People who live in twos, threes and fours want fresh waffles at home without giving up much worktop. They need a countertop electric waffle maker that bakes one round waffle at a time between two hot plates, marked so that it breaks into four equal portions.

The cook has a bowl in one hand and a ladle in the other, so the opened machine must stay open and stand by itself. The user sets the browning, and must see when the power is on and when the plates are ready. Steam must be kept from the fingers, and spilt batter from the wiring. The machine is wiped clean, not washed, and is stored on its end in a cupboard with its cord tidied away.

We make small appliances. Our plant does sheet-metal work, plastics and thermoset moulding, machining, welding, wiring and assembly. Regular suppliers offer castings, extrusions, glass, rubber, springs, wire forms, plating, coatings and electrical components.

| Need | Target or limit |
|---|---|
| Yearly volume | 100,000 |
| Factory cost | US$13 or less |
| Waffle | at least 155 mm across and 10 mm thick |
| Closed size, width × length × height | 230 × 320 × 135 mm |
| Mass | 2.1 kg or less |
| Supply | 120 V, 60 Hz, NEMA 5-15 outlet, 1200 W or less |
| Ready from cold | within 4 minutes |
| Baking surface once ready | 190 to 220 °C |
| Effort to open | 8 N or less at the hand |
| Push on the grip when open, body held | 50 N without damage |
| Pull on the cord | 150 N for 1 minute without slip |
| Grip and controls | can be held bare-handed through a baking session |
| Safety | UL 1026; one failed control must not lead to overheating |

## Design

The waffle sets the plan size. I take 175 mm. Around it go a 3.5 mm land where the plates meet, a moat for overflow and a rim, which bring the plates to 207 mm. The 230 mm limit leaves little to add at the sides.

That settles the first choice. An iron that flips in a stand spreads batter well, but a 207 mm disc turning about its middle needs its axis about 108 mm above the worktop. The closed lid alone rises 40 mm above that plane, which makes 148 mm against a limit of 135 mm. So the lower plate stays still and the lid is hinged at the back.

**Heat from one control**

I estimate that plates and heaters store about 0.9 kJ/K. Warming them by 180 K takes 162 kJ, or 675 W over four minutes with no losses. I choose 1000 W, which does it in about 160 s and draws 8.3 A.

A thermostat on each plate would follow each plate closely, but it doubles the dearest control. The cost target decides for one. The two heaters run in series, each 500 W at 60 V, or 60²/500 = 7.2 Ω, and a single 15 A thermostat on the upper plate switches both. The lower plate is therefore not sensed; it follows the upper one. A 240 °C thermal fuse in the same line is there to cover a stuck thermostat. It sits on a saddle 6.5 mm off the upper plate's back, because on the plate itself the first peak, up to 254 °C, could open it.

The red lamp lies across the supply. The green one bridges the thermostat, so it lights when the contacts open. That shows the upper plate ready; how far the lower one lags is to be measured.

The plates are die-cast A380 aluminium with a nonstick PTFE coat. Pressed sheet over a loose heater would be lighter but would heat in rings. Casting gives a 2.5 mm floor, studs 4 mm high on a 14 mm pitch, a cross rib that scores the quarters, and posts for everything behind. The cavity is 12 mm high, with 4 mm between opposite studs. Studs clear of the heater, the posts and the edge are hollow behind, which saves mass and keeps their walls even. The heater lies in a channel cast open, whose lips are then pressed over it so that the metal wraps about 290° of the sheath.

**A lid that stays up without a spring**

If the lid is as much as 60% of the mass, its 11 N acts about 112 mm from the hinge. Lifting at the grip, about 237 mm out, takes 11 × 112 / 237 ≈ 5 N. No counterbalance is needed, and a friction hinge would only add cost and effort. Instead the lid passes its balance point near 80° and rests at 100°. The control housing's rear wall leans by 10°, so it then lies flat on a deck on the base.

The 50 N push makes this the most heavily loaded place. The paddle's end is 249 mm from the axis. If the stop ended with the deck, 16 mm behind the axis, it would take 50 × 249 / 16 ≈ 780 N. Two gussets carry it out to 31 mm, which brings the force to about 400 N, with about 200 N on each hinge pin.

The pins are hollow trunnions moulded on the base, 11.8 mm outside and 6.5 mm inside. Four leads in a 6 mm sleeve pass through the right one on the hinge axis, so opening only twists them. Treated as a free ring 5 mm long with a 4.6 mm mean radius, the 2.65 mm wall sees 6 × 0.32 × 200 × 4.6 / (5 × 2.65²) ≈ 50 MPa. The flared mouth will see more. Phenolic breaks at about 70 to 90 MPa in bending, so the plain ring's margin is real but modest.

Forks on the housing drop over the trunnions, and screwed caps shut them from below. The forks leave 0.6 mm above the pins and 0.7 mm below, so the plates can seat all round and rising batter can lift the lid slightly.

**Keeping heat, steam and batter apart**

The base carries a plate at baking temperature on four aluminium posts 12.5 mm long. A thermoplastic would creep under those screws, and a steel base would need separate feet, hinge and insulation. Phenolic does all of it in one moulding, except for the rear feet, which are on the wiring cover. Wave washers under the M4 screws follow it as it shrinks with heat. The lower plate's rim overhangs the bowl by 5.5 mm, so spills drip outside, and a lip on the bowl stands up inside the rim.

The lid is a 0.5 mm stainless shell. Grade 430 costs less than 304 and is good enough for a wiped surface. The phenolic handle reaches 137 mm from the centre. Its skirt hangs 6.5 mm below the joint between the plates, with 1.5 to 2 mm of air to the hot rims, and is shaped to turn steam away from the fingers. Its two screws come from inside the shell into blind bosses, so no metal shows in the grip.

The dial sits in a drained well, where a collar round the spindle stands 0.5 mm above the brim. A spill should run out before it reaches the thermostat.

The mains joints lie in a compartment under the back of the bowl. The cord winds round it, held by the brim of its cover, and two jaws under the bowl pinch the cord's end. The cover's tail and two heels on the housing all end 148 mm behind the centre, and the iron stands on them in the cupboard. The heels also bear on the shelf in the direction in which the lid would swing open.

**Making it a hundred thousand times**

This volume pays for hard tooling throughout. The plates need draft, a flat land for a wide gate, and masking of threads, channel and earth points when they are coated. The shell is drawn once and pierced afterwards, so its holes stay round. Base, housing, handle, dial and hinge caps are pressed in phenolic with drafted walls and cored bosses; slides form the trunnions' bores and the housing's rear wells. The handle's two slanting pilot holes are drilled in a jig.

The lamp holder sits just above the hot shell and is moulded in PPS-GF40. The wiring cover and cord clamps are flame-retardant PBT-GF30, and the lenses tinted polycarbonate. Brackets and clips come off progressive dies. One shape of clip serves for fuse and leads, and one shape of clamp for cord and leads, which saves two tools.

I buy heaters, thermostat, fuse, neon lamps, moulded plug and cord, grommets, terminals, pads and all 28 screws.

Assembly starts with the heaters pressed into the plates. The lower plate goes on the base. Handle and brackets go on the shell. Thermostat, fuse and clips are fitted and wired on the open upper plate; then the shell comes down over them, with the lamp leads and sleeve drawn out through its grommet. The housing follows with lenses, lamps and holder, then the dial. The lid drops on the trunnions and the caps close the forks. Splices, clamps, wiring cover and pads finish it.

**Against the brief**

- Waffle: met, 175 mm across and 12 mm thick, against 155 and 10 mm.
- Size: met, 207 × 285 × 118.5 mm over plates, handle, tail and dial, within 230 × 320 × 135 mm.
- Mass: met on estimate, 1.85 kg against 2.1 kg; to be weighed with the full cord.
- Supply: met, 1000 W at 120 V, under the 1200 W limit.
- Ready time: met on estimate, a little under 3 minutes without losses; the 4 allowed leave 1000 − 675 = 325 W for losses; to be tested.
- Baking temperature: missed on estimate. At the highest setting the plates may peak once at up to 254 °C and then swing between as little as 177 and as much as 238 °C, outside both limits. The thermostat's calibration must be set on first samples. That only shifts the 61 K swing, and the brief allows 30 K, so the thermostat must also switch within a narrower band, follow the plate with less lag and keep within the limits over the dial's whole range. The band has to be worked out and tested on both plates, and may cost more.
- Opening effort: met, about 5 N at most against 8 N.
- Staying open: missed. The lid stays up and the iron stands at rest, but the rear pads stand only 30 mm behind the hinge, and I estimate that 3.5 N at the raised handle starts to tip the iron. Hot plates could fall on someone, so a rear foot must swing out behind the tail as the lid opens, and fold away for storage. Its reach has to be worked out and tested, and it adds to the cost.
- 50 N push: missed on estimate. The sum above covers the trunnions' plain ring, but not their flared mouths, the forks or the handle's screws and brackets. At the mouth's end the wall thins to 1.9 mm, and a ring of that wall would see 6 × 0.32 × 200 × 4.9 / (5 × 1.9²) ≈ 104 MPa, more than phenolic bears. Even in the plain ring, thousands of full pushes would lie close to the phenolic's endurance. A cracked pin could drop the hot lid and chafe live leads, so the trunnions need a thicker wall, worked out at the flared mouth, and larger forks and barrel ends to suit. The handle's fixing has to be worked out too.
- Cord pull, grip and dial temperature and UL 1026: to be tested.
- Steam and spills: not shown yet; steam at the grip, and batter at the well's unsealed screws and the wiring, need trials.
- Storage: it stands on end, but the cord's length must still be matched to the wrap.
- One failed control: the fuse should cover it, but how hot the plates get before it opens isn't shown, and at the highest setting it may sit near its 200 °C holding temperature and open early. Its rating and saddle height must suit both. This is to be tested, as is the heat where phenolic meets the plates' posts.
- Volume: the processes suit 100,000 a year; cycle times and the number of moulds are still to be worked out.
- Cost: not costed. The single thermostat, the springless hinge, grade 430 and the shared clip and clamp serve it. The whole, with the changes below, must be costed against US$13 before release.

The model that follows doesn't yet have the swing-out foot, the thicker hinge pins or the narrower-band thermostat. All three hold up its release: the first two for safety, the third because it would bake outside your range.

design.py (build123d, millimetres) builds the pieces and their assembly, and ends with product, the parts list, where each made piece names the folder of its shop programs. Its other words: bodies: what moves as one, the first standing still; joins: how the copies of a body hold; joints: a tree, each at 0 in the pose drawn; holds_by: the pair that keeps a setting, or hand, or load; flexible: thin and springy; stops: copies that meet at the end of a range; cables: drawn only; order: each copy with the way it comes from, and how far; show: about six seconds of the product at work; yearly: how many are made in a year; spec: the ratings, loads, sizes and flows of such a product. Part 1 of 2:

FILE: design.py
"""Round waffle maker, 120 V, 1000 W: two heated plates between a phenolic base and a hinged steel lid."""
from functools import cache
from math import cos, hypot, radians, sin, sqrt, tan

from build123d import *


# Plates: heights run from the plane where they meet toward their backs
MEET_Z, PLATE_R, RIM_GAP, RIM_PARTING, UPPER_RIM, LOWER_RIM = 57, 103.5, 0.5, 1.5, 6.5, 8.5
WAFFLE_R, LAND_R, MOAT_R, GRID_FLOOR, PLATE_BACK, MOAT_FLOOR, MOAT_BACK = 87.5, 91, 99.5, 6, 8.5, 3, 5.5
STUD_PITCH, STUD_FIRST, STUD_TOP, STUD_H, STUD_SLOPE = 14, 10.5, 8, 4, 20
GATE_W, GATE_T = 28, 2.3  # flat land for the gate, on the rim by the hinge
HEATER_D, HEATER_R, LOBE_R, LEG_X, LEG_END, HEATER_Z = 6.5, 64, 18, 12, 5, 12.25
TAIL_R, TAIL_ANGLE, TAIL, PIN_L = 15, 25, 10, 8  # cold ends, bent clear of the plate
CHANNEL_W, GROOVE_D, LIP_CAST, LIP_STAKED = 11, 6.7, 3.2, 2.7  # the heater's channel; its lips above the heater's centre
BOSS_D, BOSS_Z, EARTH_AT, FUSE_D, SLEEVE_D, FUSE_OFF = 8, 14.5, (-38.5, 24.5), 6.5, 6, 8
FUSE_BOSS, FUSE_GAP, LEAD_BOSS, LEAD_GAP = (-38.5, 24.5, 21), 6, (-35, 73, 28), 5  # bosses of the two clips, and the room under each
BASE_POSTS, POST_Z = [(66.5, 38.5), (-66.5, 38.5), (75, -24.5), (-75, -24.5)], 21
STAT_Y, STAT_Z, STAT_FOOT, TAB_X, TAB_Y, TAB_Z = 50, 17, 1.2, 14, 62, 5  # thermostat and its tabs
STAT_W, STRUT_Y, STRUT_D = 12, 29.5, 5  # the thermostat's foot; the strut under the housing's front wall
FUSE_L, RING_L, RING_T, WASHER_T, PLUG_AT, PLUG_Z = 32, 13, 0.8, 0.5, (-108, 176), 12
SPLICE_PITCH, SPLICE_Y, SPLICE_Z, SPLICE_D = 12, 72, 7.5, 7
# Lid shell
LID_R, LID_TOP, CROWN_R, SHOULDER_R, LID_DRAFT, FLARE_R, LIP_R = 100, 96.7, 750, 5.5, 1.5, 1.5, 101.6
LIP_Z = MEET_Z + UPPER_RIM
SHEET, WIRE_Y, WIRE_Z, WIRE_HOLE, SHELL_EARTH = 0.5, 99.3, 78, 10, (38, 70)
# Handle
PADDLE_W, PADDLE_IN, PADDLE_OUT, PADDLE_TOP, PADDLE_T = 106, 92.5, 137, 93.6, 4
SKIRT_W, SKIRT_R, SKIRT_Z = 90, 109, 50.5
GRIP_ANGLE, GRIP_Z, GRIP_BOSS_R, GRIP_DEPTH = 16, 78, 113, 9  # two screws from inside the shell, in blind bosses under the paddle
BRACKET_W, BRACKET_T, BRACKET_HEEL, BRACKET_LEG, BRACKET_HOLE, PLATE_SCREW_R, PLATE_SEAT = 12, 0.8, 4.5, 16, 2.2, 94.6, 3.5
# Control housing
DIAL_Y, HOUSING_R, HOUSING_EDGE, HOUSING_TOP, BEVEL = 78, 50, 101, 104.5, 6
REAR_Y, REAR_LEAN, SIDE_DRAFT = 118.5, 10, 3
HOUSING_FOOT, TOP_WALL, STOP_WALL = 46, 2.5, 4.5  # the rear wall is the lid's stop
WELL_R, WELL_Z, SCALE_R, SCALE_STEP, SCALE_END = 24, 98, 28.5, 15.5, 77.5
WELL_SCREW_X, WELL_SEAT, WELL_FLOOR = 14, 96, 4  # screws under the dial
COLLAR_D, COLLAR_Z, WELL_DRAIN = 13, 105, (-12, 96)  # a collar round the spindle stands above the well's brim
REAR_X, REAR_Z, REAR_SEAT = 28, 80, 100  # screws from behind, deep in wells
STAND_Y, HEEL_X, HEEL_Z = 148, 18, 80.5  # it is stored on end, on two heels and the wiring cover's tail
DIAL_R, DIAL_Z, DIAL_H, DISH_R, SCALLOPS, DIAL_SET = 21.5, 99, 19.5, 12, 6, 23
SHAFT_D, SHAFT_FLAT, SHAFT_TOP, HUB_L, SLEEVE_T = 6, 4.5, 115.5, 8, 0.3  # 6 mm D-shaft of the thermostat and its knob clip
LENS_L, LENS_W, LENS_AT, LENS_TURN, LENS_TOP, PRISM = 18.5, 11, (6.5, 42.7), 15, 105, 1.2
HOLDER_Z, HOLDER_T, HOLDER_SCREW, CUP, LAMP_X, LAMP_D, LAMP_L = 96.2, 1.5, (0, 42.5), 3, 13, 5, 11
# Base
BOWL_R, BOWL_Z, BOWL_TOP, BOWL_DRAFT = 96, 25, 48, 5
WALL, SPILL_LIP = 3, 2.3  # the lip stands up inside the lower plate's rim
FOOT_Z, LEG_IN, LEG_OUT, LEG_BACK, ARCH_Z = 1, 39.5, 55.5, -55, 18
POD_X, POD_FRONT, POD_BACK, POD_Z, WRAP_LIP = 34, 52, 128, 3.5, 10  # wiring compartment, third foot and cord wrap
HINGE_Y, HINGE_Z, BARREL_R, OPEN = 112, 55, 7, 90 + REAR_LEAN
TRUNNION_D, TRUNNION_BORE, TRUNNION_L, ROOT_R, END_PLAY, DUCT_W = 11.8, 6.5, 5, 1, 0.5, 7.5
STOP_X, STOP_Y, STOP_W = 30.5, 143, 4.5  # two gussets carry the deck out under the open housing
KNUCKLE_L, KNUCKLE_Z, CAP_W, CAP_T, CAP_SCREW = 22, 48.4, 13, 3, (43, 7.5)
CORD_D, CORD_Y, CORD_Z, CORD_HOLE, CORD_SQUEEZE, CORD_JAWS_Y = 7.5, 109, 14, 11, 1.5, 20
CLAMP_PITCH, CLAMP_T, CORD_CLAMP_X, LEAD_CLAMP_Y = 18, 4, -23.5, 90
COVER_SCREWS, COVER_SEAT, COVER_DRAINS = [(24.5, 84), (-24.5, 84)], 4.5, [(20, 118), (0, 118)]
PADS, PAD_D, PAD_H = [(47, -67), (-47, -67), (36, 142), (-36, 142)], 8, 1.5
CLIP_W, CLIP_T, CLIP_R, CLIP_ANGLE, CLIP_HEEL, CLIP_LIP, CLIP_HOLE = 10, 0.5, FUSE_D / 2, 75, 5.5, 2.5, 4.5
PILOT_D, TAPPING_CLEAR = 2.5, 3.4  # for 2.9 mm tapping screws

UP = (Align.CENTER, Align.CENTER, Align.MIN)
SUB, CUT_TO = Mode.SUBTRACT, Mode.INTERSECT
SIDES = (1, -1)


def slope(angle):
    return tan(radians(angle))


def crown_z(r, inset=0.0):
    return LID_TOP - CROWN_R + sqrt((CROWN_R - inset) ** 2 - r * r)


def rear_y(z):
    return REAR_Y + (HOUSING_EDGE - z) * slope(REAR_LEAN)


# The open lid lies with the housing's rear face flat on the base's deck.
DECK_Z = HINGE_Z - (rear_y(HINGE_Z) - HINGE_Y) * cos(radians(REAR_LEAN))
CLAMP_Z = CORD_Z - CORD_D / 2 + CORD_SQUEEZE


def pegs(places, d, z0, z1, draft=2.0, mode=Mode.ADD):
    """Round bosses or cored holes: d across at z0, growing by the draft toward z1."""
    r0, r1 = d / 2, d / 2 + abs(z1 - z0) * slope(draft)
    with Locations([(x, y, min(z0, z1)) for x, y in places]):
        if draft:
            Cone(*((r0, r1) if z1 > z0 else (r1, r0)), abs(z1 - z0), align=UP, mode=mode)
        else:
            Cylinder(r0, abs(z1 - z0), align=UP, mode=mode)


def block(x, y, w, l, z0, z1, draft=1.0, r=0.0):
    """A drafted block: w by l at z0, growing toward z1."""
    with BuildPart(mode=Mode.PRIVATE) as part:
        for z, grow in ((z0, 0), (z1, abs(z1 - z0) * slope(draft))):
            with BuildSketch(Plane((x, y, z))):
                RectangleRounded(w + 2 * grow, l + 2 * grow, r + grow) if r else Rectangle(w + 2 * grow, l + 2 * grow)
        loft(ruled=True)
    return part.part


def outline(points):
    """A sketch's face through (u, v) corners; a third number rounds that corner."""
    with BuildSketch(mode=Mode.PRIVATE) as sketch:
        with BuildLine():
            Polyline([p[:2] for p in points], close=True)
        make_face()
        for u, v, r in (p for p in points if len(p) == 3):
            fillet(sketch.vertices().sort_by_distance((u, v, 0))[0], r)
    return sketch.sketch


def turned(points, angle=360):
    with BuildPart(mode=Mode.PRIVATE) as part:
        with BuildSketch(Plane.XZ):
            add(outline(points))
        revolve(revolution_arc=angle)
    return part.part


# ---------------------------------------------------------------- plates and heaters
@cache
def heater_path():
    """Two lobes and a bow, in the plane of the channel."""
    x = LEG_X + LOBE_R
    y = -sqrt((HEATER_R - LOBE_R) ** 2 - x * x)
    out = HEATER_R / (HEATER_R - LOBE_R)
    with BuildLine(mode=Mode.PRIVATE) as path:
        Line((LEG_X, LEG_END), (LEG_X, y))
        ThreePointArc((LEG_X, y), (x, y - LOBE_R), (x * out, y * out))
        ThreePointArc((x * out, y * out), (0, HEATER_R), (-x * out, y * out))
        ThreePointArc((-x * out, y * out), (-x, y - LOBE_R), (-LEG_X, y))
        Line((-LEG_X, y), (-LEG_X, LEG_END))
    return Wire(path.edges()).moved(Pos(0, 0, HEATER_Z))


def across(t):
    """The plane across the heater at the share t of its length; its y is up."""
    way = heater_path() % t
    return Plane(heater_path() @ t, x_dir=Vector(0, 0, 1).cross(way), z_dir=way)


def tail(side):
    """The plane where a cold end's sheath stops; its z runs out along the pin."""
    a = radians(TAIL_ANGLE)
    way = Vector(0, cos(a), sin(a))
    return Plane(Vector(side * LEG_X, LEG_END + TAIL_R * sin(a), HEATER_Z + TAIL_R * (1 - cos(a))) + way * TAIL, x_dir=(1, 0, 0), z_dir=way)


def make_heater():
    with BuildPart() as heater:
        with BuildSketch(across(0)):
            Circle(HEATER_D / 2)
        sweep(path=heater_path())
        for side in SIDES:
            with BuildSketch(Plane.XZ.offset(-LEG_END)), Locations((side * LEG_X, HEATER_Z)):
                Circle(HEATER_D / 2)
            revolve(axis=Axis((0, LEG_END, HEATER_Z + TAIL_R), (1, 0, 0)), revolution_arc=TAIL_ANGLE)
            with Locations(tail(side).offset(-TAIL)):
                Cylinder(HEATER_D / 2, TAIL, align=UP)
                Cylinder(2.5, TAIL + 2, align=UP)  # end seal
                Cylinder(1.25, TAIL + PIN_L, align=UP)  # terminal pin
    return heater.part


STEPS = [s * (STUD_FIRST + k * STUD_PITCH) for k in range(6) for s in SIDES]
STUDS = [(x, y) for x in STEPS for y in STEPS if hypot(x, y) < WAFFLE_R - 5]
WELL_SCREWS = [(s * WELL_SCREW_X, DIAL_Y) for s in SIDES]
WALL_R = LID_R - SHEET  # the shell's inner face at its lip
REAR_POST_Y = sqrt((WALL_R - (REAR_Z - LIP_Z) * slope(LID_DRAFT)) ** 2 - REAR_X ** 2)
GRIP_TURNS = [Rot(0, 0, s * GRIP_ANGLE) for s in SIDES]
# The handle's screws stand square to the shell's wall, on its inner face; z runs outward
GRIPS = [Plane(turn * Pos(0, (GRIP_Z - LIP_Z) * slope(LID_DRAFT) - WALL_R, GRIP_Z) * Rot(90 - LID_DRAFT, 0, 0)) for turn in GRIP_TURNS]
PLATE_SCREWS = [tuple((turn * Pos(0, -PLATE_SCREW_R)).position)[:2] for turn in GRIP_TURNS]
# The lid's earth screw stands square to the crown, under the housing, and bonds shell and plate
SHELL_STUD = Plane((*SHELL_EARTH, crown_z(hypot(*SHELL_EARTH))), x_dir=(CROWN_R, 0, -SHELL_EARTH[0]), z_dir=(*SHELL_EARTH, CROWN_R))
# M4 threads: mouth, direction, depth of thread; the drill goes RUN_OUT further
DOWN, RUN_OUT = (0, 0, -1), 1.2
UPPER_HOLES = [*[(p, DOWN, 8.5) for p in (FUSE_BOSS, LEAD_BOSS, (0, STAT_Y, STAT_Z))],
               *[((x, y, crown_z(hypot(x, y), SHEET) - MEET_Z), DOWN, 9.5) for x, y in WELL_SCREWS],
               (tuple(SHELL_STUD.offset(-SHEET).origin - (0, 0, MEET_Z)), tuple(-SHELL_STUD.z_dir), 8.5),
               *[((s * REAR_X, REAR_POST_Y, REAR_Z - MEET_Z), (0, -1, 0), 12) for s in SIDES]]
LOWER_HOLES = [((*EARTH_AT, BOSS_Z), DOWN, 8.5), *[((*p, POST_Z), DOWN, 9.5) for p in BASE_POSTS]]


def tapped(at, way, depth):
    return Plane(at, z_dir=way) * turned([(0, -1), (2, -1), (2, depth), (1.65, depth), (1.65, depth + RUN_OUT), (0, depth + RUN_OUT + 1)])


def stud(w, l, height, lean):
    """It hangs from the grid's floor, rounded at its crest and its root."""
    floor = GRID_FLOOR + 0.03
    with BuildPart() as part:
        add(block(0, 0, w, l, GRID_FLOOR - height, floor, lean))
        add(block(0, 0, w + 5, l + 5, floor, floor + 0.5, 0))
        root = [e for e in part.edges().filter_by_position(Axis.Z, floor - 0.01, floor + 0.01) if abs(e.center().X) < w / 2 + 2 and abs(e.center().Y) < l / 2 + 2]
        fillet([*root, *part.edges().group_by(Axis.Z)[0]], 0.8)
    return part.part


@cache
def waffle_grid():
    """The studs, trimmed to the waffle's edge, and the cross that scores its quarters."""
    one, rib = stud(STUD_TOP, STUD_TOP, STUD_H, STUD_SLOPE), stud(2, 2 * WAFFLE_R + 1, GRID_FLOOR - 1, 12)
    edge = turned([(0, 0), (WAFFLE_R - 7.5, 0), (WAFFLE_R - 5, GRID_FLOOR + 1), (0, GRID_FLOOR + 1)])
    rib &= turned([(0, 0), (WAFFLE_R + 0.5, 0), (WAFFLE_R - 1, GRID_FLOOR + 1), (0, GRID_FLOOR + 1)])
    return [rib, Rot(0, 0, 90) * rib, *(Pos(p) * one & edge if hypot(*p) > WAFFLE_R - 15 else Pos(p) * one for p in STUDS)]


def channel(staked):
    """The heater's channel across: cast open, then both lips are pressed over the heater along its whole length."""
    half, foot, groove = CHANNEL_W / 2, PLATE_BACK - HEATER_Z - 0.03, GROOVE_D / 2
    wall = [(half + 1.3, foot - 0.5), (half + 1.3, foot), (half + 0.2, foot, 0.8), (half - 0.2, 0.8), (half - 1.6, LIP_STAKED) if staked else (half - 0.4, LIP_CAST)]
    with BuildSketch(mode=Mode.PRIVATE) as section:
        add(outline(wall + [(-x, *rest) for x, *rest in reversed(wall)]))
        if staked:
            Circle(HEATER_D / 2, mode=SUB)
        else:
            with Locations((0, groove - HEATER_D / 2)):
                Circle(groove, mode=SUB)
                add(outline([(-groove, 0), (groove, 0), (groove + 0.25, 4), (-groove - 0.25, 4)]), mode=SUB)
    return section.sketch


def plate(rim, bosses, holes, staked, drilled):
    """Baking face down: grid, sealing land, overflow moat and rim; behind, hollow studs and the heater's channel."""
    pocket = block(0, 0, 4, 4, PLATE_BACK - STUD_H, PLATE_BACK + 0.5, STUD_SLOPE, 1)
    hollow = [p for p in STUDS if hypot(*p) < WAFFLE_R - 10 and heater_path().distance_to((*p, HEATER_Z)) > CHANNEL_W
              and all(boss.distance_to((*p, PLATE_BACK)) > 5.5 for boss in bosses)]
    with BuildPart() as part:
        # the rim's softened edges are chamfers
        add(turned([(0, GRID_FLOOR), (WAFFLE_R - 2.5, GRID_FLOOR, 1.5), (WAFFLE_R, 0, 0.8), (LAND_R, 0, 0.8), (LAND_R + 1.5, MOAT_FLOOR, 1.5),
                    (MOAT_R - 3, MOAT_FLOOR), (MOAT_R, RIM_GAP), (PLATE_R - 0.8, RIM_GAP), (PLATE_R, RIM_PARTING),
                    (PLATE_R - 0.25, rim - 0.7), (PLATE_R - 1, rim), (MOAT_R + 0.9, rim), (MOAT_R + 0.5, MOAT_BACK, 0.6), (WAFFLE_R + 1.5, MOAT_BACK, 1), (WAFFLE_R - 0.5, PLATE_BACK), (0, PLATE_BACK)]))
        add(block(0, PLATE_R - 1.2, GATE_W + 1, 2.5, RIM_PARTING, RIM_PARTING + GATE_T, 0))
        with PolarLocations(WAFFLE_R + 2, 4, 45):  # steam vents across the land
            add(block(0, 0, 8, 6, 0.9, -1, 30), mode=SUB)
        with BuildSketch(across(0)):
            add(channel(staked))
        sweep(path=heater_path())
        add(bosses)
    return part.part.fuse(*waffle_grid()).cut(*(Pos(p) * pocket for p in hollow), *(tapped(*h) for h in holes if drilled))


def make_upper_plate(staked=True, drilled=True):
    with BuildPart() as bosses:
        pegs(WELL_SCREWS, BOSS_D, LID_TOP - MEET_Z, PLATE_BACK - 1, 1.5)
        pegs([SHELL_EARTH], BOSS_D + 0.5, LID_TOP - MEET_Z, PLATE_BACK - 1, 1.5)
        for side in SIDES:
            add(block(side * REAR_X, 93.5, BOSS_D, 12, REAR_Z + 4 - MEET_Z, MOAT_BACK - 1, 1.5, 1.5))
        for turn in GRIP_TURNS:  # pads for the handle's brackets
            add(turn * block(0, -PLATE_SCREW_R, BRACKET_W - 2, 7, PLATE_BACK, MOAT_BACK - 1, 3, 1))
        add(Pos(0, 0, -MEET_Z) * lid_form(SHEET, WALL_R), mode=CUT_TO)  # these posts reach the inside of the shell
        pegs([(0, STRUT_Y)], STRUT_D, crown_z(STRUT_Y, SHEET) - MEET_Z - 0.4, PLATE_BACK)  # backs the shell when the lid is pushed on its stop
        add(block(0, DIAL_Y, 2 * WELL_SCREW_X, 2.5, STAT_Z + STAT_FOOT, PLATE_BACK - 1, 2))  # its notch carries the thermostat under the dial
        add(block(0, DIAL_Y, STAT_W + 0.6, 6, STAT_Z, STAT_Z + 2, 5), mode=SUB)
        pegs([(0, STAT_Y)], BOSS_D, STAT_Z, PLATE_BACK)
        for (x, y, z), gap in ((FUSE_BOSS, FUSE_GAP), (LEAD_BOSS, LEAD_GAP)):  # saddles hold the fuse and the leads off the plate and its heater
            pegs([(x, y)], BOSS_D, z, PLATE_BACK - 1)
            add(block(x + FUSE_OFF - 1, y, 8, 2.5, z - gap, PLATE_BACK - 1, 2))
    with BuildPart() as upper:
        add(plate(UPPER_RIM, bosses.solids(), UPPER_HOLES, staked, drilled))
        pegs(PLATE_SCREWS, 6, PLATE_SEAT, 0, 3, SUB)  # their screws come from the moat, outside the waffle
        pegs(PLATE_SCREWS, TAPPING_CLEAR, PLATE_SEAT, PLATE_BACK, 3, SUB)
    return upper.part


def make_lower_plate(staked=True, drilled=True):
    with BuildPart() as bosses:
        pegs([EARTH_AT], BOSS_D, BOSS_Z, PLATE_BACK)
        pegs(BASE_POSTS, BOSS_D, POST_Z, PLATE_BACK)
    return plate(LOWER_RIM, bosses.solids(), LOWER_HOLES, staked, drilled)


# ---------------------------------------------------------------- lid
@cache
def lid_form(inset, reach):
    """All that lies inside the shell's outer face (inset 0) or inner face (inset SHEET), with the lip drawn out to reach."""
    lip, foot = LIP_Z + SHEET - inset, LID_R - inset
    edge = foot - (crown_z(foot, inset) - lip) * slope(LID_DRAFT)
    with BuildPart(mode=Mode.PRIVATE) as form:
        with BuildSketch(Plane.XZ) as profile:
            with BuildLine():
                ThreePointArc(*[(r, crown_z(r, inset)) for r in (0, edge / 2, edge)])
                Polyline((edge, crown_z(edge, inset)), (foot, lip), (150, lip), (150, 20), (0, 20), (0, crown_z(0, inset)))
            make_face()
            fillet(profile.vertices().sort_by_distance((edge, crown_z(edge), 0))[0], SHOULDER_R - inset)
            fillet(profile.vertices().sort_by_distance((foot, lip, 0))[0], FLARE_R + inset)
            Rectangle(2 * reach, 400, mode=CUT_TO)
        revolve()
    return form.part


@cache
def lid_room():
    """What handle and housing keep clear of: the shell, and the hot rims with an air gap."""
    return lid_form(0, LIP_R) + turned([(0, 20), (PLATE_R + 2.3, 20), (PLATE_R + 1.3, LIP_Z + 2.5), (0, LIP_Z + 2.5)])


TOP_HOLES = [((0, DIAL_Y), 10), (HOLDER_SCREW, 11), *[(p, 4.8) for p in (*WELL_SCREWS, SHELL_EARTH)]]
WALL_HOLES = [(Plane((0, LID_R, WIRE_Z), z_dir=(0, 1, 0)), WIRE_HOLE), *[(grip, TAPPING_CLEAR) for grip in GRIPS],
              *[(Plane((s * REAR_X, REAR_POST_Y, REAR_Z), z_dir=(0, 1, 0)), 5) for s in SIDES]]


def make_lid_shell():
    with BuildPart() as shell:
        add(lid_form(0, LIP_R))
        add(lid_form(SHEET, 110), mode=SUB)
        for at, d in TOP_HOLES:
            pegs([at], d, WIRE_Z, HOUSING_TOP, 0, SUB)
        for place, d in WALL_HOLES:
            with Locations(place):
                Cylinder(d / 2, 10, mode=SUB)
    return shell.part

def make_handle(drilled=True):
    under = PADDLE_TOP - PADDLE_T
    lean = (under - SKIRT_Z) * slope(1)
    with BuildPart() as skirt:
        add(turned([(0, SKIRT_Z), (SKIRT_R - lean, SKIRT_Z), (SKIRT_R, under), (0, under)]))
        add(block(0, -100, SKIRT_W - 2 * lean, 40, SKIRT_Z, under), mode=CUT_TO)
        fillet([e for e in skirt.edges() if e.center().Y < -90 and e.center().Z < under - 1], 1.2)
        with BuildPart(mode=SUB):  # air space between the skirt and the shell
            add(turned([(0, SKIRT_Z - 1), (SKIRT_R - 3.3, SKIRT_Z - 1), (SKIRT_R - 4, under), (0, under)]))
            add(block(0, -100, SKIRT_W - 8, 50, under, SKIRT_Z - 1), mode=CUT_TO)
        add([turn * block(0, 10 - GRIP_BOSS_R, 8, 20, GRIP_Z - 4.5, under, 1, 2) for turn in GRIP_TURNS])
    with BuildPart() as handle:
        with BuildSketch(Plane.XY.offset(under)) as plan:
            Circle(PADDLE_OUT)
            Circle(PADDLE_IN, mode=SUB)
            Rectangle(PADDLE_W, PADDLE_OUT + 1, align=(Align.CENTER, Align.MAX), mode=CUT_TO)
            fillet(plan.vertices().filter_by(lambda v: abs(v.X) > 50 and v.Y < -100), 30)
            fillet(plan.vertices().filter_by(lambda v: abs(v.X) > 50 and v.Y > -80), 5.5)
        extrude(amount=PADDLE_T)
        fillet(handle.edges().group_by(Axis.Z)[-1], 1)
        fillet(handle.edges().group_by(Axis.Z)[0], 1.5)
        add(skirt)
        add(lid_room(), mode=SUB)
        if drilled:
            with Locations([grip.offset(SHEET) for grip in GRIPS]):
                add(turned([(0, -0.4), (PILOT_D / 2, -0.4), (PILOT_D / 2, GRIP_DEPTH), (0, GRIP_DEPTH + 0.75)]), mode=SUB)
    return handle.part


BRACKET_SAG = WALL_R - sqrt(WALL_R ** 2 - (BRACKET_W / 2) ** 2)  # its flat leg bears on the round wall by its edges
BRACKET_FLAT = WALL_R - BRACKET_SAG - (PLATE_BACK + 2 * BRACKET_T - UPPER_RIM) * slope(LID_DRAFT) - 2 * BRACKET_T - PLATE_SCREW_R
BRACKETS = [turn * Pos(0, -PLATE_SCREW_R, MEET_Z + PLATE_BACK) for turn in GRIP_TURNS]
BRACKET_EYE = BRACKETS[0].inverse() * GRIPS[0].location


def make_handle_bracket():
    """An angle inside the shell: the handle's screw passes its leg, and a screw from the plate draws its foot down"""
    with BuildPart() as bracket:
        add(block(0, (BRACKET_HEEL - BRACKET_FLAT) / 2, BRACKET_W, BRACKET_HEEL + BRACKET_FLAT, 0, BRACKET_T, 0))
        revolve(bracket.faces().sort_by(Axis.Y)[0], Axis((0, -BRACKET_FLAT, 2 * BRACKET_T), (-1, 0, 0)), 90 + LID_DRAFT)
        extrude(bracket.faces().filter_by(GeomType.PLANE).sort_by(Axis.Z)[-1], BRACKET_LEG)
        Hole(BRACKET_HOLE / 2, BRACKET_T)
        with Locations(BRACKET_EYE):
            Hole(TAPPING_CLEAR / 2, 2 * BRACKET_T)
    return bracket.part


def d_plan(z, r, back, corner):
    with BuildSketch(Plane.XY.offset(z)) as plan:
        with BuildLine():
            ThreePointArc((-r, DIAL_Y), (0, DIAL_Y - r), (r, DIAL_Y))
            FilletPolyline((r, DIAL_Y), (r, back), (-r, back), (-r, DIAL_Y), radius=corner)
        make_face()
    return plan.sketch


@cache
def housing_form():
    foot_r = HOUSING_R + (HOUSING_EDGE - HOUSING_FOOT) * slope(SIDE_DRAFT)
    with BuildPart(mode=Mode.PRIVATE) as form:
        loft([d_plan(HOUSING_FOOT, foot_r, rear_y(HOUSING_FOOT), 4), d_plan(HOUSING_EDGE, HOUSING_R, REAR_Y, 4),
              d_plan(HOUSING_TOP, HOUSING_R - BEVEL, REAR_Y - BEVEL - 2, 2)], ruled=True)
        fillet(form.edges().group_by(Axis.Z)[-3], 2)
        fillet(form.edges().group_by(Axis.Z)[-1], 3)
    return form.part


def lens_places(z=0):
    """Green on the right, red on the left; each points outward along its own x."""
    return [Location((s * LENS_AT[0], LENS_AT[1], z), 90 - s * (90 - LENS_TURN)) for s in SIDES]


def lens_plan(grow, z):
    """The lens's outline, a half oval with round corners, grown all round."""
    w, l = LENS_W / 2 + grow, LENS_L + grow
    with BuildLine(mode=Mode.PRIVATE) as plan:
        FilletPolyline((3, w), (-grow, w), (-grow, -w), (3, -w), radius=max(1.5 + grow, 0.7))
        Bezier((3, -w), (12, -w), (l, -0.6 * w), (l, 0))
        Bezier((l, 0), (l, 0.6 * w), (12, w), (3, w))
    return Pos(0, 0, z) * Wire(plan.edges())


def lens_form(grow, z0, z1):
    return Solid.make_loft([lens_plan(grow, z0), lens_plan(grow - (z1 - z0) * slope(2), z1)], ruled=True)


KNUCKLE_X = POD_X + END_PLAY
CAP_SCREWS = [(s * CAP_SCREW[0], HINGE_Y + k * CAP_SCREW[1]) for s in SIDES for k in SIDES]


def rear_cores():
    """Wells for the two screws that draw the housing against the plate's rear posts, and above them pockets that lighten their bosses."""
    well, pocket = turned([(0, -8), (2.4, -8), (2.5, 0), (4.75, 0), (5.1, 24), (0, 24)]), block(0, 0, 10, 8, 0, 22, 1, 2)
    return [Plane((s * REAR_X, REAR_SEAT, z), x_dir=(1, 0, 0), z_dir=(0, 1, 0)) * core for s in SIDES for core, z in ((well, REAR_Z), (pocket, REAR_Z + 13))]


def heel():
    with BuildPart(mode=Mode.PRIVATE) as fin:
        for y, z, w, h in ((REAR_Y + 0.5, HEEL_Z + 4.5, 6, 19), (STAND_Y, HEEL_Z, 4.5, 3)):
            with BuildSketch(Plane((0, y, z), x_dir=(1, 0, 0), z_dir=(0, 1, 0))):
                RectangleRounded(w, h, 1.2)
        loft(ruled=True)
    return fin.part


@cache
def knuckle():
    """The right one: a fork that drops over the trunnion, and behind it the duct in which the leads rise"""
    with BuildPart(mode=Mode.PRIVATE) as part:
        add(block(KNUCKLE_X + 7.5, HINGE_Y, 15, KNUCKLE_L, KNUCKLE_Z, HOUSING_TOP - 1, 0.7, 2))
        add(block(REAR_X, HINGE_Y - 2, 15, 32, REAR_Z - 7, HOUSING_TOP - 1, 0.7, 2))  # boss of the rear screw
        add(housing_form(), mode=CUT_TO)
        add(block(KNUCKLE_X + 8, HINGE_Y, 9, DUCT_W - 0.5, HOUSING_EDGE - 3, KNUCKLE_Z, 0.6, 1.5), mode=SUB)
        add(block(KNUCKLE_X + 2, HINGE_Y, 10, DUCT_W - 0.4, REAR_Z - 7, KNUCKLE_Z, 0.6), mode=SUB)
        for seat, deep in ((TRUNNION_D / 2 + 0.2, TRUNNION_L), (TRUNNION_D / 2 + ROOT_R, ROOT_R)):  # the fork, and a step that clears the trunnion's root
            with BuildPart(mode=SUB):
                with BuildSketch(Plane.YZ.offset(POD_X - 1)), Locations((HINGE_Y, HINGE_Z + 0.4)):
                    Circle(seat)
                    Trapezoid(2 * seat + 20 * slope(1), 10, 89, align=(Align.CENTER, Align.MAX))
                extrude(amount=TRUNNION_L + 3)
                add(block(POD_X, HINGE_Y, 2 * (deep + END_PLAY), 20, HINGE_Z + 7, KNUCKLE_Z - 1), mode=CUT_TO)
    return part.part


def make_control_housing():
    under, inner = HOUSING_TOP - TOP_WALL, HOUSING_R - 3
    with BuildPart() as housing:
        add(housing_form())
        loft([d_plan(HOUSING_FOOT - 1, inner + 1, rear_y(HOUSING_FOOT - 1) - STOP_WALL, 1.5), d_plan(HOUSING_EDGE - 2, inner, rear_y(HOUSING_EDGE - 2) - STOP_WALL, 1.5),
              d_plan(under, inner - 4, REAR_Y - BEVEL - 3, 1)], ruled=True, mode=SUB)
        pegs([(0, DIAL_Y)], 2 * (WELL_R + 2.2), WELL_Z - WELL_FLOOR, under + 1)
        pegs(WELL_SCREWS, 13, WELL_Z - 8, WELL_Z)
        pegs([(0, DIAL_Y)], 2 * WELL_R - 0.5, WELL_Z, HOUSING_TOP, mode=SUB)
        fillet(housing.edges().filter_by(GeomType.CIRCLE).filter_by(lambda e: e.is_closed).sort_by(Axis.Z)[-1], 0.8)  # the well's soft brim
        pegs([(0, DIAL_Y)], COLLAR_D, COLLAR_Z, WELL_Z)
        pegs([(0, DIAL_Y)], 8, WELL_Z - WELL_FLOOR, COLLAR_Z, mode=SUB)
        pegs([WELL_DRAIN], 3.4, WELL_Z - WELL_FLOOR, WELL_Z, mode=SUB)  # spills run down the outside of the shell
        pegs(WELL_SCREWS, 9.5, WELL_SEAT, WELL_Z, mode=SUB)
        pegs(WELL_SCREWS, 4.8, WELL_SEAT, WELL_Z - 9, 1, SUB)
        with Locations(lens_places()):
            add(lens_form(0.25, under - 0.5, HOUSING_TOP + 0.5), mode=SUB)
        with Locations((0, DIAL_Y, HOUSING_TOP + 0.9)):  # the scale's dots, and its zero at the front
            with PolarLocations(SCALE_R, 11, 90 - SCALE_END, 11 * SCALE_STEP):
                Sphere(1.3, mode=SUB)
            with Locations((0, -SCALE_R)):
                Sphere(1.5, mode=SUB)
        add(block(0, 130, 2 * inner + 2.2, 27, 67, HOUSING_FOOT - 1), mode=SUB)  # the rear wall ends above the barrel
        with BuildSketch(Plane.YZ):  # the cheeks' lower corners
            add(outline([(rear_y(59), 59), (rear_y(59) - 10, HOUSING_FOOT - 1), (135, HOUSING_FOOT - 1), (135, 59 + 10)]))
            add(outline([(105, HOUSING_FOOT - 1), (88, 63), (80, 63), (80, HOUSING_FOOT - 1)]))
        extrude(amount=60, both=True, mode=SUB)
        add([knuckle(), knuckle().mirror(Plane.YZ), *(Pos(s * HEEL_X, 0) * heel() for s in SIDES)])
        add([lid_room(), *rear_cores()], mode=SUB)
        pegs([HOLDER_SCREW], 6.5, HOLDER_Z + HOLDER_T - CUP, under + 1)  # reaches into the shell's hole, where the lamp holder seats on it
        pegs([HOLDER_SCREW], PILOT_D - 0.1, HOUSING_TOP - 1.2, HOLDER_Z - CUP, 0.5, SUB)
        pegs(CAP_SCREWS, PILOT_D - 0.1, KNUCKLE_Z + 11, KNUCKLE_Z, 0.5, SUB)
    return housing.part


def make_hinge_cap():
    """It shuts a knuckle's fork and duct from below"""
    with BuildPart() as cap:
        add(block(KNUCKLE_X + CAP_W / 2 - CAP_SCREW[0], 0, CAP_W, KNUCKLE_L, 0, -CAP_T, -3, 3))
        pegs([(0, k * CAP_SCREW[1]) for k in SIDES], TAPPING_CLEAR, -CAP_T, 0, mode=SUB)
    return cap.part


def shaft_plan(grow=0.0):
    with BuildSketch() as plan:
        Circle(SHAFT_D / 2 + grow)
        with Locations((0, SHAFT_D / 2 - SHAFT_FLAT - grow)):
            Rectangle(2 * SHAFT_D, SHAFT_D, align=(Align.CENTER, Align.MAX), mode=SUB)
    return plan.sketch


def make_dial():
    inside = SHAFT_TOP - DIAL_Z
    with BuildPart() as dial:
        with BuildSketch(Plane.XZ):
            with BuildLine():
                FilletPolyline((0, inside), (DIAL_R - 3, inside), (DIAL_R - 2.5, 0), radius=7)
                Polyline((DIAL_R - 2.5, 0), (DIAL_R, 0), (DIAL_R - 0.3, 11))
                TangentArc((DIAL_R - 0.3, 11), (DISH_R, DIAL_H), tangent=(-0.03, 1))
                TangentArc((0, DIAL_H - 0.6), (DISH_R, DIAL_H), tangent=(1, 0))
                Line((0, DIAL_H - 0.6), (0, inside))
            make_face()
        revolve()
        with Locations((0, 0, 30.5)), PolarLocations(30.7, SCALLOPS):  # finger scallops
            Sphere(20, mode=SUB)
        pegs([(0, 0)], 2 * SHAFT_D, inside - HUB_L, inside, 1)
        fillet(dial.edges().filter_by(GeomType.CIRCLE).filter_by_position(Axis.Z, inside - 0.1, inside + 0.1).sort_by(SortBy.RADIUS)[0], 0.8)
        with BuildSketch(Plane.XY.offset(inside)):
            add(shaft_plan(SLEEVE_T + 0.03))
        extrude(amount=-HUB_L, taper=-0.5, mode=SUB)  # the knob clip slips into this bore and holds by its barbs
        with Locations((0, DIAL_R - 3, DIAL_H - 1.4)):  # index mark
            Sphere(1.5, mode=SUB)
    return dial.part


def make_lens():
    """A stepped cap: its shoulder lies under the housing's top, its rim on the lamp holder."""
    foot = HOLDER_Z + HOLDER_T
    step, top = HOUSING_TOP - TOP_WALL - foot - 0.2, LENS_TOP - foot
    with BuildPart() as lens:
        add(lens_form(0, step, top))
        fillet(lens.edges().group_by(Axis.Z)[-1], 0.6)
        add(lens_form(1.1, 0, step))
        add(lens_form(-0.4, -0.1, step - 1.3), mode=SUB)
        add(lens_form(-1.4, step - 1.4, top - 1.6), mode=SUB)
        rows = [(1.6 + i * PRISM, j * PRISM) for i in range(13) for j in range(-3, 4)]
        with Locations([(x, y, top) for x, y in rows if hypot(x / (LENS_L - 1.3), y / (LENS_W / 2 - 1)) < 1]):  # prisms
            add(block(0, 0, 0.3, 0.3, -0.25, 0.05, 50), mode=SUB)
    return lens.part


def make_lamp_holder():
    """A tray under the lenses: it carries the lamps and screens them from the shell."""
    with BuildPart() as holder:
        with BuildSketch(Plane((0, 43.5, HOLDER_T))):
            RectangleRounded(52, 14.5, 6)
        extrude(amount=-HOLDER_T, taper=2)
        pegs([HOLDER_SCREW], 9.6, -CUP, 0)  # takes the housing's boss
        fillet(holder.edges().filter_by(GeomType.CIRCLE).filter_by_position(Axis.Z, -0.1, 0.1).filter_by(lambda e: e.is_closed), 0.5)
        with Locations(lens_places(HOLDER_T)):  # each lamp lies between two ribs; its leads leave by an open slot under the lens's tip
            add([block(LAMP_X - 5, k * (LAMP_D / 2 + 0.8), 5, 1, 2, 0, 5) for k in SIDES])
            add(block(LAMP_X + 6, 0, 12, 3.4, 0, -HOLDER_T, 2, 1), mode=SUB)
        pegs([HOLDER_SCREW], 6.9, HOLDER_T - CUP, HOLDER_T, mode=SUB)
        pegs([HOLDER_SCREW], 3.2, -CUP, HOLDER_T - CUP, mode=SUB)
    return holder.part


# ---------------------------------------------------------------- base
def bowl_r(z):
    return BOWL_R + (z - BOWL_Z) * slope(BOWL_DRAFT)


@cache
def bowl_form(w):
    """The bowl with its two front legs and the arch between them, set in by w."""
    z0, z1, top = FOOT_Z + w, BOWL_Z + w, BOWL_TOP + w
    x0, x1, x2 = LEG_IN + w / 3, LEG_OUT - w, LEG_OUT - w + 1.5
    with BuildPart(mode=Mode.PRIVATE) as form:
        with BuildSketch(Plane.XZ) as front:
            with BuildLine():
                Polyline((x0, z0), (x1, z0), (x2, z1), (110, z1), (110, top), (-110, top), (-110, z1), (-x2, z1), (-x1, z0), (-x0, z0))
                ThreePointArc((-x0, z0), (0, ARCH_Z + w * 1.1), (x0, z0))
            make_face()
            for x, z, r in ((x0, z0, 8 - w), (x1, z0, 3.5 - w / 2), (x2, z1, 3.5 + w / 2)):
                fillet([front.vertices().sort_by_distance((s * x, z, 0))[0] for s in SIDES], r)
        extrude(amount=110, both=True)
        add(turned([(0, -1), (bowl_r(-1) - w, -1), (bowl_r(60) - w, 60), (0, 60)]), mode=CUT_TO)
        if not w:
            fillet([e for e in form.edges() if e.center().Z < top - 1 and abs(hypot((e @ 0.5).X, (e @ 0.5).Y) - bowl_r((e @ 0.5).Z)) < 0.01 and e.bounding_box().max.Z < top - 1], 2.5)
        with BuildSketch(Plane.YZ):
            add(outline([(LEG_BACK - w, z0 - 0.5), (LEG_BACK - w + 7, z1), (110, z1), (110, z0 - 0.5)]))
        extrude(amount=110, both=True, mode=SUB)
    return form.part


def pod_form(w, z0, z1):
    grow = (z0 - BOWL_TOP) * slope(1) * (1 if w == 0 else -1) - w
    return block(0, (POD_FRONT + POD_BACK) / 2, 2 * (POD_X + grow), POD_BACK - POD_FRONT + 2 * grow, z0, z1, 1 if w == 0 else -1, 6 - w / 2)


TRUNNIONS = [Plane((s * POD_X, HINGE_Y, HINGE_Z), z_dir=(s, 0, 0)) for s in SIDES]
CLAMPS = [Location((CORD_CLAMP_X, CORD_Y, CLAMP_Z), 90), Pos(0, LEAD_CLAMP_Y, CLAMP_Z)]  # on the cord, and on the leads to the lid
CLAMP_SCREWS = [tuple((clamp * Pos(s * CLAMP_PITCH / 2, 0)).position)[:2] for clamp in CLAMPS for s in SIDES]
BASE_SCREWS, BASE_SEAT = [(-x, y) for x, y in BASE_POSTS], MEET_Z - POST_Z - 4
BARREL_BACK = HINGE_Y + BARREL_R
DECK_STEP = [(BARREL_BACK + 0.2, BOWL_TOP), (BARREL_BACK + 0.7, DECK_Z)]
FLOOR_HOLE_Y = 78


def trunnion_cores():
    """The bores through the trunnions, with a round mouth; the leads pass the right one on the hinge's axis."""
    r = TRUNNION_BORE / 2
    return [place * turned([(0, -4.6), (r, -4.6), (r + 0.1, TRUNNION_L - 0.6, 1), (r + 1.3, TRUNNION_L + 0.6), (0, TRUNNION_L + 0.6)]) for place in TRUNNIONS]


def make_base():
    ceiling, brim = DECK_Z - WALL, bowl_r(BOWL_TOP)
    with BuildPart() as pod:
        add(pod_form(0, POD_Z, BOWL_TOP))
        with BuildSketch(Plane.YZ):  # the deck that stops the lid
            add(outline([*DECK_STEP, (POD_BACK + 1, DECK_Z), (POD_BACK + 1, BOWL_TOP)]))
        extrude(amount=POD_X + 1, both=True, mode=SUB)
        with BuildPart():  # its gussets stand in line with the side walls, above the wound cord
            with BuildSketch(Plane.YZ):
                add(outline([(POD_BACK - 6, DECK_Z), (STOP_Y, DECK_Z), (STOP_Y - 0.1, ceiling), (POD_BACK - 6, BOWL_Z - 5)]))
            extrude(amount=POD_X, both=True)
            add(Part() + [block(s * STOP_X, POD_BACK, STOP_W, 40, BOWL_Z - 5, BOWL_TOP) for s in SIDES], mode=CUT_TO)
        with BuildPart():  # the barrel is shut on top, where the open lid drips
            with BuildSketch(Plane.YZ):
                with BuildLine():
                    Polyline((HINGE_Y - BARREL_R, HINGE_Z), (HINGE_Y - BARREL_R - 0.2, BOWL_TOP), (BARREL_BACK + 0.2, BOWL_TOP), (BARREL_BACK, HINGE_Z))
                    ThreePointArc((BARREL_BACK, HINGE_Z), (HINGE_Y, HINGE_Z + BARREL_R), (HINGE_Y - BARREL_R, HINGE_Z))
                make_face()
            extrude(amount=POD_X, both=True)
            add(block(0, HINGE_Y, 2 * POD_X, 30, BOWL_TOP, 70, -1), mode=CUT_TO)
        with Locations(TRUNNIONS):
            add(turned([(0, -1), (TRUNNION_D / 2, -1), (TRUNNION_D / 2 - 0.06, TRUNNION_L, 0.4), (0, TRUNNION_L)]))
        fillet(pod.edges(Select.LAST).filter_by(lambda e: e.is_closed and abs(e.center().X) < POD_X + 1), ROOT_R)  # the trunnions' roots
        with BuildPart(mode=SUB) as room:
            add(block(0, HINGE_Y, 2 * POD_X - 9, DUCT_W + 0.3, HINGE_Z + 4.2, ceiling - 1))
            fillet(room.edges().filter_by(Axis.X).group_by(Axis.Z)[-1], 3.5)
            add(pod_form(4, POD_Z - 1, ceiling))
            add(pod_form(4, POD_Z - 1, BOWL_TOP - WALL) & block(0, 70, 100, 62, BOWL_TOP, POD_Z))
            pegs(CLAMP_SCREWS[:2], 7, CLAMP_Z, HINGE_Z + BARREL_R, 0.7, SUB)
            add(block(CORD_CLAMP_X - 1, CORD_Y, 2.5, CLAMP_PITCH, CORD_Z + CORD_D / 2, HINGE_Z + BARREL_R, 0.7), mode=SUB)  # the cord's saddle
            add([block(x - 5, y, 8, 2.5, CLAMP_Z + 1, BOWL_TOP, 0.7) for x, y in CLAMP_SCREWS[:2]], mode=SUB)  # ribs lead a pull on the cord into the wall
    with BuildPart() as base:
        add(pod)
        add(bowl_form(0))
        pegs(COVER_SCREWS, 7.5, COVER_SEAT + 2, BOWL_Z + 1, 1)
        pegs(CLAMP_SCREWS[2:], 7, CLAMP_Z, BOWL_Z + 1, 1)
        add(block(0, LEAD_CLAMP_Y, CLAMP_PITCH, 2.5, CLAMP_Z + LEAD_GAP, BOWL_Z + 1))  # the leads' saddle
        add([block(0, CORD_JAWS_Y + k * (CORD_D / 2 + 1.5), 14, 3.5, BOWL_Z - 10, BOWL_Z + 1, 1, 1.2) for k in SIDES])  # jaws that pinch the wound cord's end
        add(bowl_form(WALL), mode=SUB)
        add(turned([(brim - 2.7, BOWL_TOP), (brim - 0.4, BOWL_TOP), (brim - 0.6, BOWL_TOP + SPILL_LIP), (brim - 2.5, BOWL_TOP + SPILL_LIP)]))
        pegs(BASE_SCREWS, 14, MEET_Z - POST_Z, BOWL_Z + 1)
        pegs(BASE_SCREWS, 9.5, BASE_SEAT, BOWL_Z - 1, mode=SUB)
        pegs(BASE_SCREWS, 5, BASE_SEAT, MEET_Z - POST_Z, mode=SUB)
        pegs(COVER_SCREWS, PILOT_D - 0.1, COVER_SEAT + 11, COVER_SEAT + 1, 0.5, SUB)
        pegs(CLAMP_SCREWS, PILOT_D - 0.1, CLAMP_Z + 11, CLAMP_Z - 1, 0.5, SUB)
        add(block(0, FLOOR_HOLE_Y, 14, 8, BOWL_Z - 1, BOWL_Z + WALL + 1, 3, 3), mode=SUB)  # leads to the lower plate
        add(trunnion_cores(), mode=SUB)
        with BuildSketch(Plane.YZ.offset(-POD_X - 1)), Locations((CORD_Y, CORD_Z)):  # the grommet's notch
            Circle(CORD_HOLE / 2)
            Trapezoid(CORD_HOLE + 2 * CORD_Z * slope(2), CORD_Z, 88, align=(Align.CENTER, Align.MAX))
        extrude(amount=5.5, mode=SUB)
        pegs(PADS[:2], PAD_D + 0.6, PAD_H, 0, mode=SUB)
    return base.part

def make_wiring_cover():
    """Its brim keeps the wound cord on the pod; its tail carries the rear pads under the open lid"""
    front, middle, kerb = POD_FRONT - WRAP_LIP, (POD_FRONT + POD_BACK) / 2, POD_Z + 2.5
    with BuildPart() as cover:
        add(block(0, middle, 2 * POD_X - 7.2, POD_BACK - POD_FRONT - 7.2, POD_Z, kerb, -2, 4.5))  # a kerb inside the pod's walls keeps spills out
        add(block(0, middle, 2 * POD_X - 10.8, POD_BACK - POD_FRONT - 10.8, POD_Z, kerb, 2, 2.7), mode=SUB)
        add(block(0, (front + STAND_Y) / 2, 2 * (POD_X + WRAP_LIP), STAND_Y - front, POD_Z, FOOT_Z, -2, 6))
        pegs(COVER_SCREWS, 10, COVER_SEAT + 2, POD_Z)
        add(block(2 - POD_X, CORD_Y, 2, CORD_HOLE - 0.3, CORD_Z - CORD_HOLE / 2, POD_Z))  # holds the grommet in its notch
        add(block(3.5 - POD_X, CORD_Y, 2, CORD_HOLE - 1, kerb, POD_Z))
        add([block(0, SPLICE_Y - k, 4 * SPLICE_PITCH, 1.4, SPLICE_Z, POD_Z) for k in (1.2, 6.5)])  # ribs keep the splices off the floor
        pegs(COVER_DRAINS, 3, POD_Z, FOOT_Z, mode=SUB)
        pegs(COVER_SCREWS, 6.4, COVER_SEAT, 0, mode=SUB)
        pegs(COVER_SCREWS, TAPPING_CLEAR, COVER_SEAT, COVER_SEAT + 2, mode=SUB)
        pegs(PADS[2:], PAD_D + 0.6, PAD_H, 0, mode=SUB)
    return cover.part


def make_cord_clamp():
    with BuildPart() as clamp:
        add(block(0, 0, CLAMP_PITCH + 8, 8, -CLAMP_T, 0, 1, 3))
        pegs([(s * CLAMP_PITCH / 2, 0) for s in SIDES], TAPPING_CLEAR, 0, -CLAMP_T, mode=SUB)
    return clamp.part


def make_fuse_clip():
    """A leaf that hooks over the fuse, or the sleeved leads, and presses it on its saddle."""
    with BuildPart() as clip:
        add(block(0, (CLIP_HEEL - FUSE_OFF) / 2, CLIP_W, CLIP_HEEL + FUSE_OFF, 0, CLIP_T, 0))
        revolve(clip.faces().sort_by(Axis.Y)[0], Axis((0, -FUSE_OFF, -CLIP_R), (1, 0, 0)), CLIP_ANGLE)
        extrude(clip.faces().filter_by(GeomType.PLANE).sort_by(Axis.Y)[0], CLIP_LIP)
        Hole(CLIP_HOLE / 2)
    return clip.part


# ---------------------------------------------------------------- bought parts
def make_screw(d, length, head, height, point):
    with BuildPart() as screw:
        add(turned([(0, -length), (d / 2 - point / 2, -length), (d / 2, point - length), (d / 2, 0), (head / 2, 0), (head / 2, height, height / 2), (0, height)]))
        with Locations((0, 0, height)):
            for w, l in ((head / 2, 0.8), (0.8, head / 2)):
                Box(w, l, height, mode=SUB)
    return screw.part


def make_knob_clip():
    """A split spring sleeve in the dial's hub; a sprung tongue presses 0.2 into the shaft's flat, and two sprung barbs 0.1 into the hub."""
    with BuildPart() as clip:
        with BuildSketch():
            add(shaft_plan(SLEEVE_T))
            add(shaft_plan(), mode=SUB)
            Rectangle(0.6, SHAFT_D, align=(Align.CENTER, Align.MIN), mode=SUB)
        extrude(amount=1 - HUB_L)
        add(block(0, SHAFT_D / 2 - SHAFT_FLAT, 3, 0.4, -4.5, -2.5, 0))
        add([block(s * (SHAFT_D / 2 + SLEEVE_T), 0, 0.34, 1, -6, -5, 0) for s in SIDES])
    return clip.part


def sector(r0, r1, z0, z1, start, angle):
    return Rot(0, 0, start) * turned([(r0, z0), (r1, z0), (r1, z1), (r0, z1)], angle)


def make_thermostat():
    """The spindle's axis is z; the foot lies on the plate's pad and rib."""
    pad = STAT_Y - DIAL_Y
    with BuildPart() as stat:
        add(block(0, pad / 2, STAT_W, STAT_W - pad, 0, STAT_FOOT, 0, 3))
        pegs([(0, pad)], 4.3, 0, STAT_FOOT, 0, SUB)
        pegs([(0, TAB_Y - DIAL_Y)], 11, STAT_FOOT, 10, 0)  # ceramic stack
        add(block(0, -5, 8, 18, 3, 8, 0))  # blades and contacts
        add(block(0, TAB_Y - DIAL_Y, 2 * TAB_X, 4.8, TAB_Z - 0.4, TAB_Z + 0.4, 0))  # two 4.8 mm tabs
        add(block(0, -7.5, 14, 29, 10, 11.2, 0, 3))
        pegs([(0, 0)], 9, 11.2, 13, 0)
        add(sector(4.8, 6.8, 11.2, 15, 280, 160 - SCALE_END))  # stop
        pegs([(0, 0)], SHAFT_D + 0.1, 10, 13, 0, SUB)
    return stat.part


def make_spindle():
    top = SHAFT_TOP - MEET_Z - STAT_Z
    with BuildPart() as spindle:
        pegs([(0, 0)], SHAFT_D, 10, top - 18, 0)
        with BuildSketch(Plane.XY.offset(top)):
            add(shaft_plan())
        extrude(amount=-18)
        chamfer(spindle.edges().group_by(Axis.Z)[-1], 0.5)
        add(sector(2, 6.5, 13.05, 15, 80, 20))  # lug
    return spindle.part


def make_lamp():
    """The bulb and its sleeved neck; it comes with both leads on, the resistor in one of them."""
    return turned([(0, -1.5), (1.7, -1.5), (LAMP_D / 2, 0), (LAMP_D / 2, LAMP_L, 2), (0, LAMP_L)])


def make_fuse():
    with BuildPart() as fuse:
        Cylinder(FUSE_D / 2, FUSE_L - 6, rotation=(90, 0, 0))
        Cylinder(1, FUSE_L, rotation=(90, 0, 0))
    return fuse.part


def make_ring_terminal():
    with BuildPart() as ring:
        pegs([(0, 0)], 8, 0, RING_T, 0)
        add(block(0, 5.5, 3, 5, 0, RING_T, 0))
        with Locations((0, RING_L - 3.5, 2)):
            Cylinder(2.1, 7, rotation=(90, 0, 0))
        Hole(2.15)
    return ring.part


def make_grommet(bore, hole, wall):
    r, flange, half = hole / 2, hole / 2 + 2, wall / 2
    return turned([(bore / 2, -half - 1.5), (flange, -half - 1.5), (flange, -half), (r, -half), (r, half), (flange, half), (flange, half + 1.5), (bore / 2, half + 1.5)])


def make_plug():
    """NEMA 5-15P: blades 6.35 x 1.5 on 12.7 centres, earth pin 4.75."""
    with BuildPart() as plug:
        with BuildSketch(Plane.YZ.offset(10)):
            RectangleRounded(25, 2 * PLUG_Z, 6)
        extrude(amount=20)
        with Locations(Plane.YZ):
            Cone(5, 8, 10, align=UP)
        with BuildSketch(Plane.YZ.offset(30)), Locations((6.35, 4.5), (-6.35, 4.5)):
            Rectangle(1.5, 6.35)
        extrude(amount=16)
        with Locations(Plane.YZ.offset(30)), Locations((0, -7.4)):
            Cylinder(2.375, 20, align=UP)
    return plug.part


UPPER = Pos(0, 0, MEET_Z)
LOWER = UPPER * Rot(0, 180, 0)
FUSE_AT = UPPER * Pos(FUSE_BOSS) * Pos(FUSE_OFF, 0, FUSE_D / 2 - FUSE_GAP)  # on the plate that the thermostat governs
RINGS = {"base": LOWER * Pos(*EARTH_AT, BOSS_Z + WASHER_T), "lid": SHELL_STUD.offset(WASHER_T).location}
LAMPS = {s: place * Pos(LAMP_X, 0, LAMP_D / 2) * Rot(0, -90, 0) for s, place in zip(SIDES, lens_places(HOLDER_Z + HOLDER_T))}
SPLICES = {name: ((k - 1.5) * SPLICE_PITCH, SPLICE_Y, SPLICE_Z + SPLICE_D / 2) for k, name in enumerate(("live", "earth", "neutral", "link"))}

if __name__ == "__main__":
    lens, heater, lamp, ring = make_lens(), make_heater(), make_lamp(), make_ring_terminal()
    bracket, hinge_cap, clamp, clip = make_handle_bracket(), make_hinge_cap(), make_cord_clamp(), make_fuse_clip()
    long_m4, short_m4 = (make_screw(4, length, 8, 3.1, 0.5) for length in (12, 8))
    long_tapping, short_tapping = (make_screw(2.9, length, 5.5, 2.4, 2.3) for length in (13, 9.5))
    pad = turned([(0, 0), (PAD_D / 2, 0), (PAD_D / 2 - 0.7, -PAD_H), (0, -PAD_H)])
    toothed, wave = (turned([(2.15, 0), (r, 0), (r, WASHER_T), (2.15, WASHER_T)]) for r in (4, 4.5))
    cap = turned([(0, 0), (SPLICE_D / 2, 0), (SPLICE_D / 2, 7), (2.2, 9), (2.2, 15, 1.5), (0, 15)])
    green, red = lens_places(HOLDER_Z + HOLDER_T)
    below, on_y = Rot(180, 0, 0), Rot(90, 0, 0)
    base_seats = [Pos(*p, BASE_SEAT) * below for p in BASE_SCREWS]
    housing_seats = [Pos(*p, WELL_SEAT) for p in WELL_SCREWS] + [Pos(s * REAR_X, REAR_SEAT, REAR_Z) * Rot(-90, 0, 0) for s in SIDES]
    assembly = Compound(children=[
        Location() * make_base(),  # Base
        LOWER * make_lower_plate(),  # Lower plate
        UPPER * make_upper_plate(),  # Upper plate
        *[place * heater for place in (LOWER, UPPER)],  # Heater
        Location() * make_lid_shell(),  # Lid shell
        Location() * make_handle(),  # Handle
        *[place * bracket for place in BRACKETS],  # Handle bracket
        Location() * make_control_housing(),  # Control housing
        *[Location((s * CAP_SCREW[0], HINGE_Y, KNUCKLE_Z), 90 - s * 90) * hinge_cap for s in SIDES],  # Hinge cap
        Location((0, DIAL_Y, DIAL_Z), DIAL_SET) * make_dial(),  # Dial
        Location((0, DIAL_Y, SHAFT_TOP), DIAL_SET) * make_knob_clip(),  # Knob clip
        red * lens,  # Red lens
        green * lens,  # Green lens
        Pos(0, 0, HOLDER_Z) * make_lamp_holder(),  # Lamp holder
        LAMPS[-1] * lamp,  # Power lamp
        LAMPS[1] * lamp,  # Ready lamp
        Pos(0, DIAL_Y, MEET_Z + STAT_Z) * make_thermostat(),  # Thermostat
        Location((0, DIAL_Y, MEET_Z + STAT_Z), DIAL_SET) * make_spindle(),  # Thermostat spindle
        FUSE_AT * make_fuse(),  # Thermal fuse
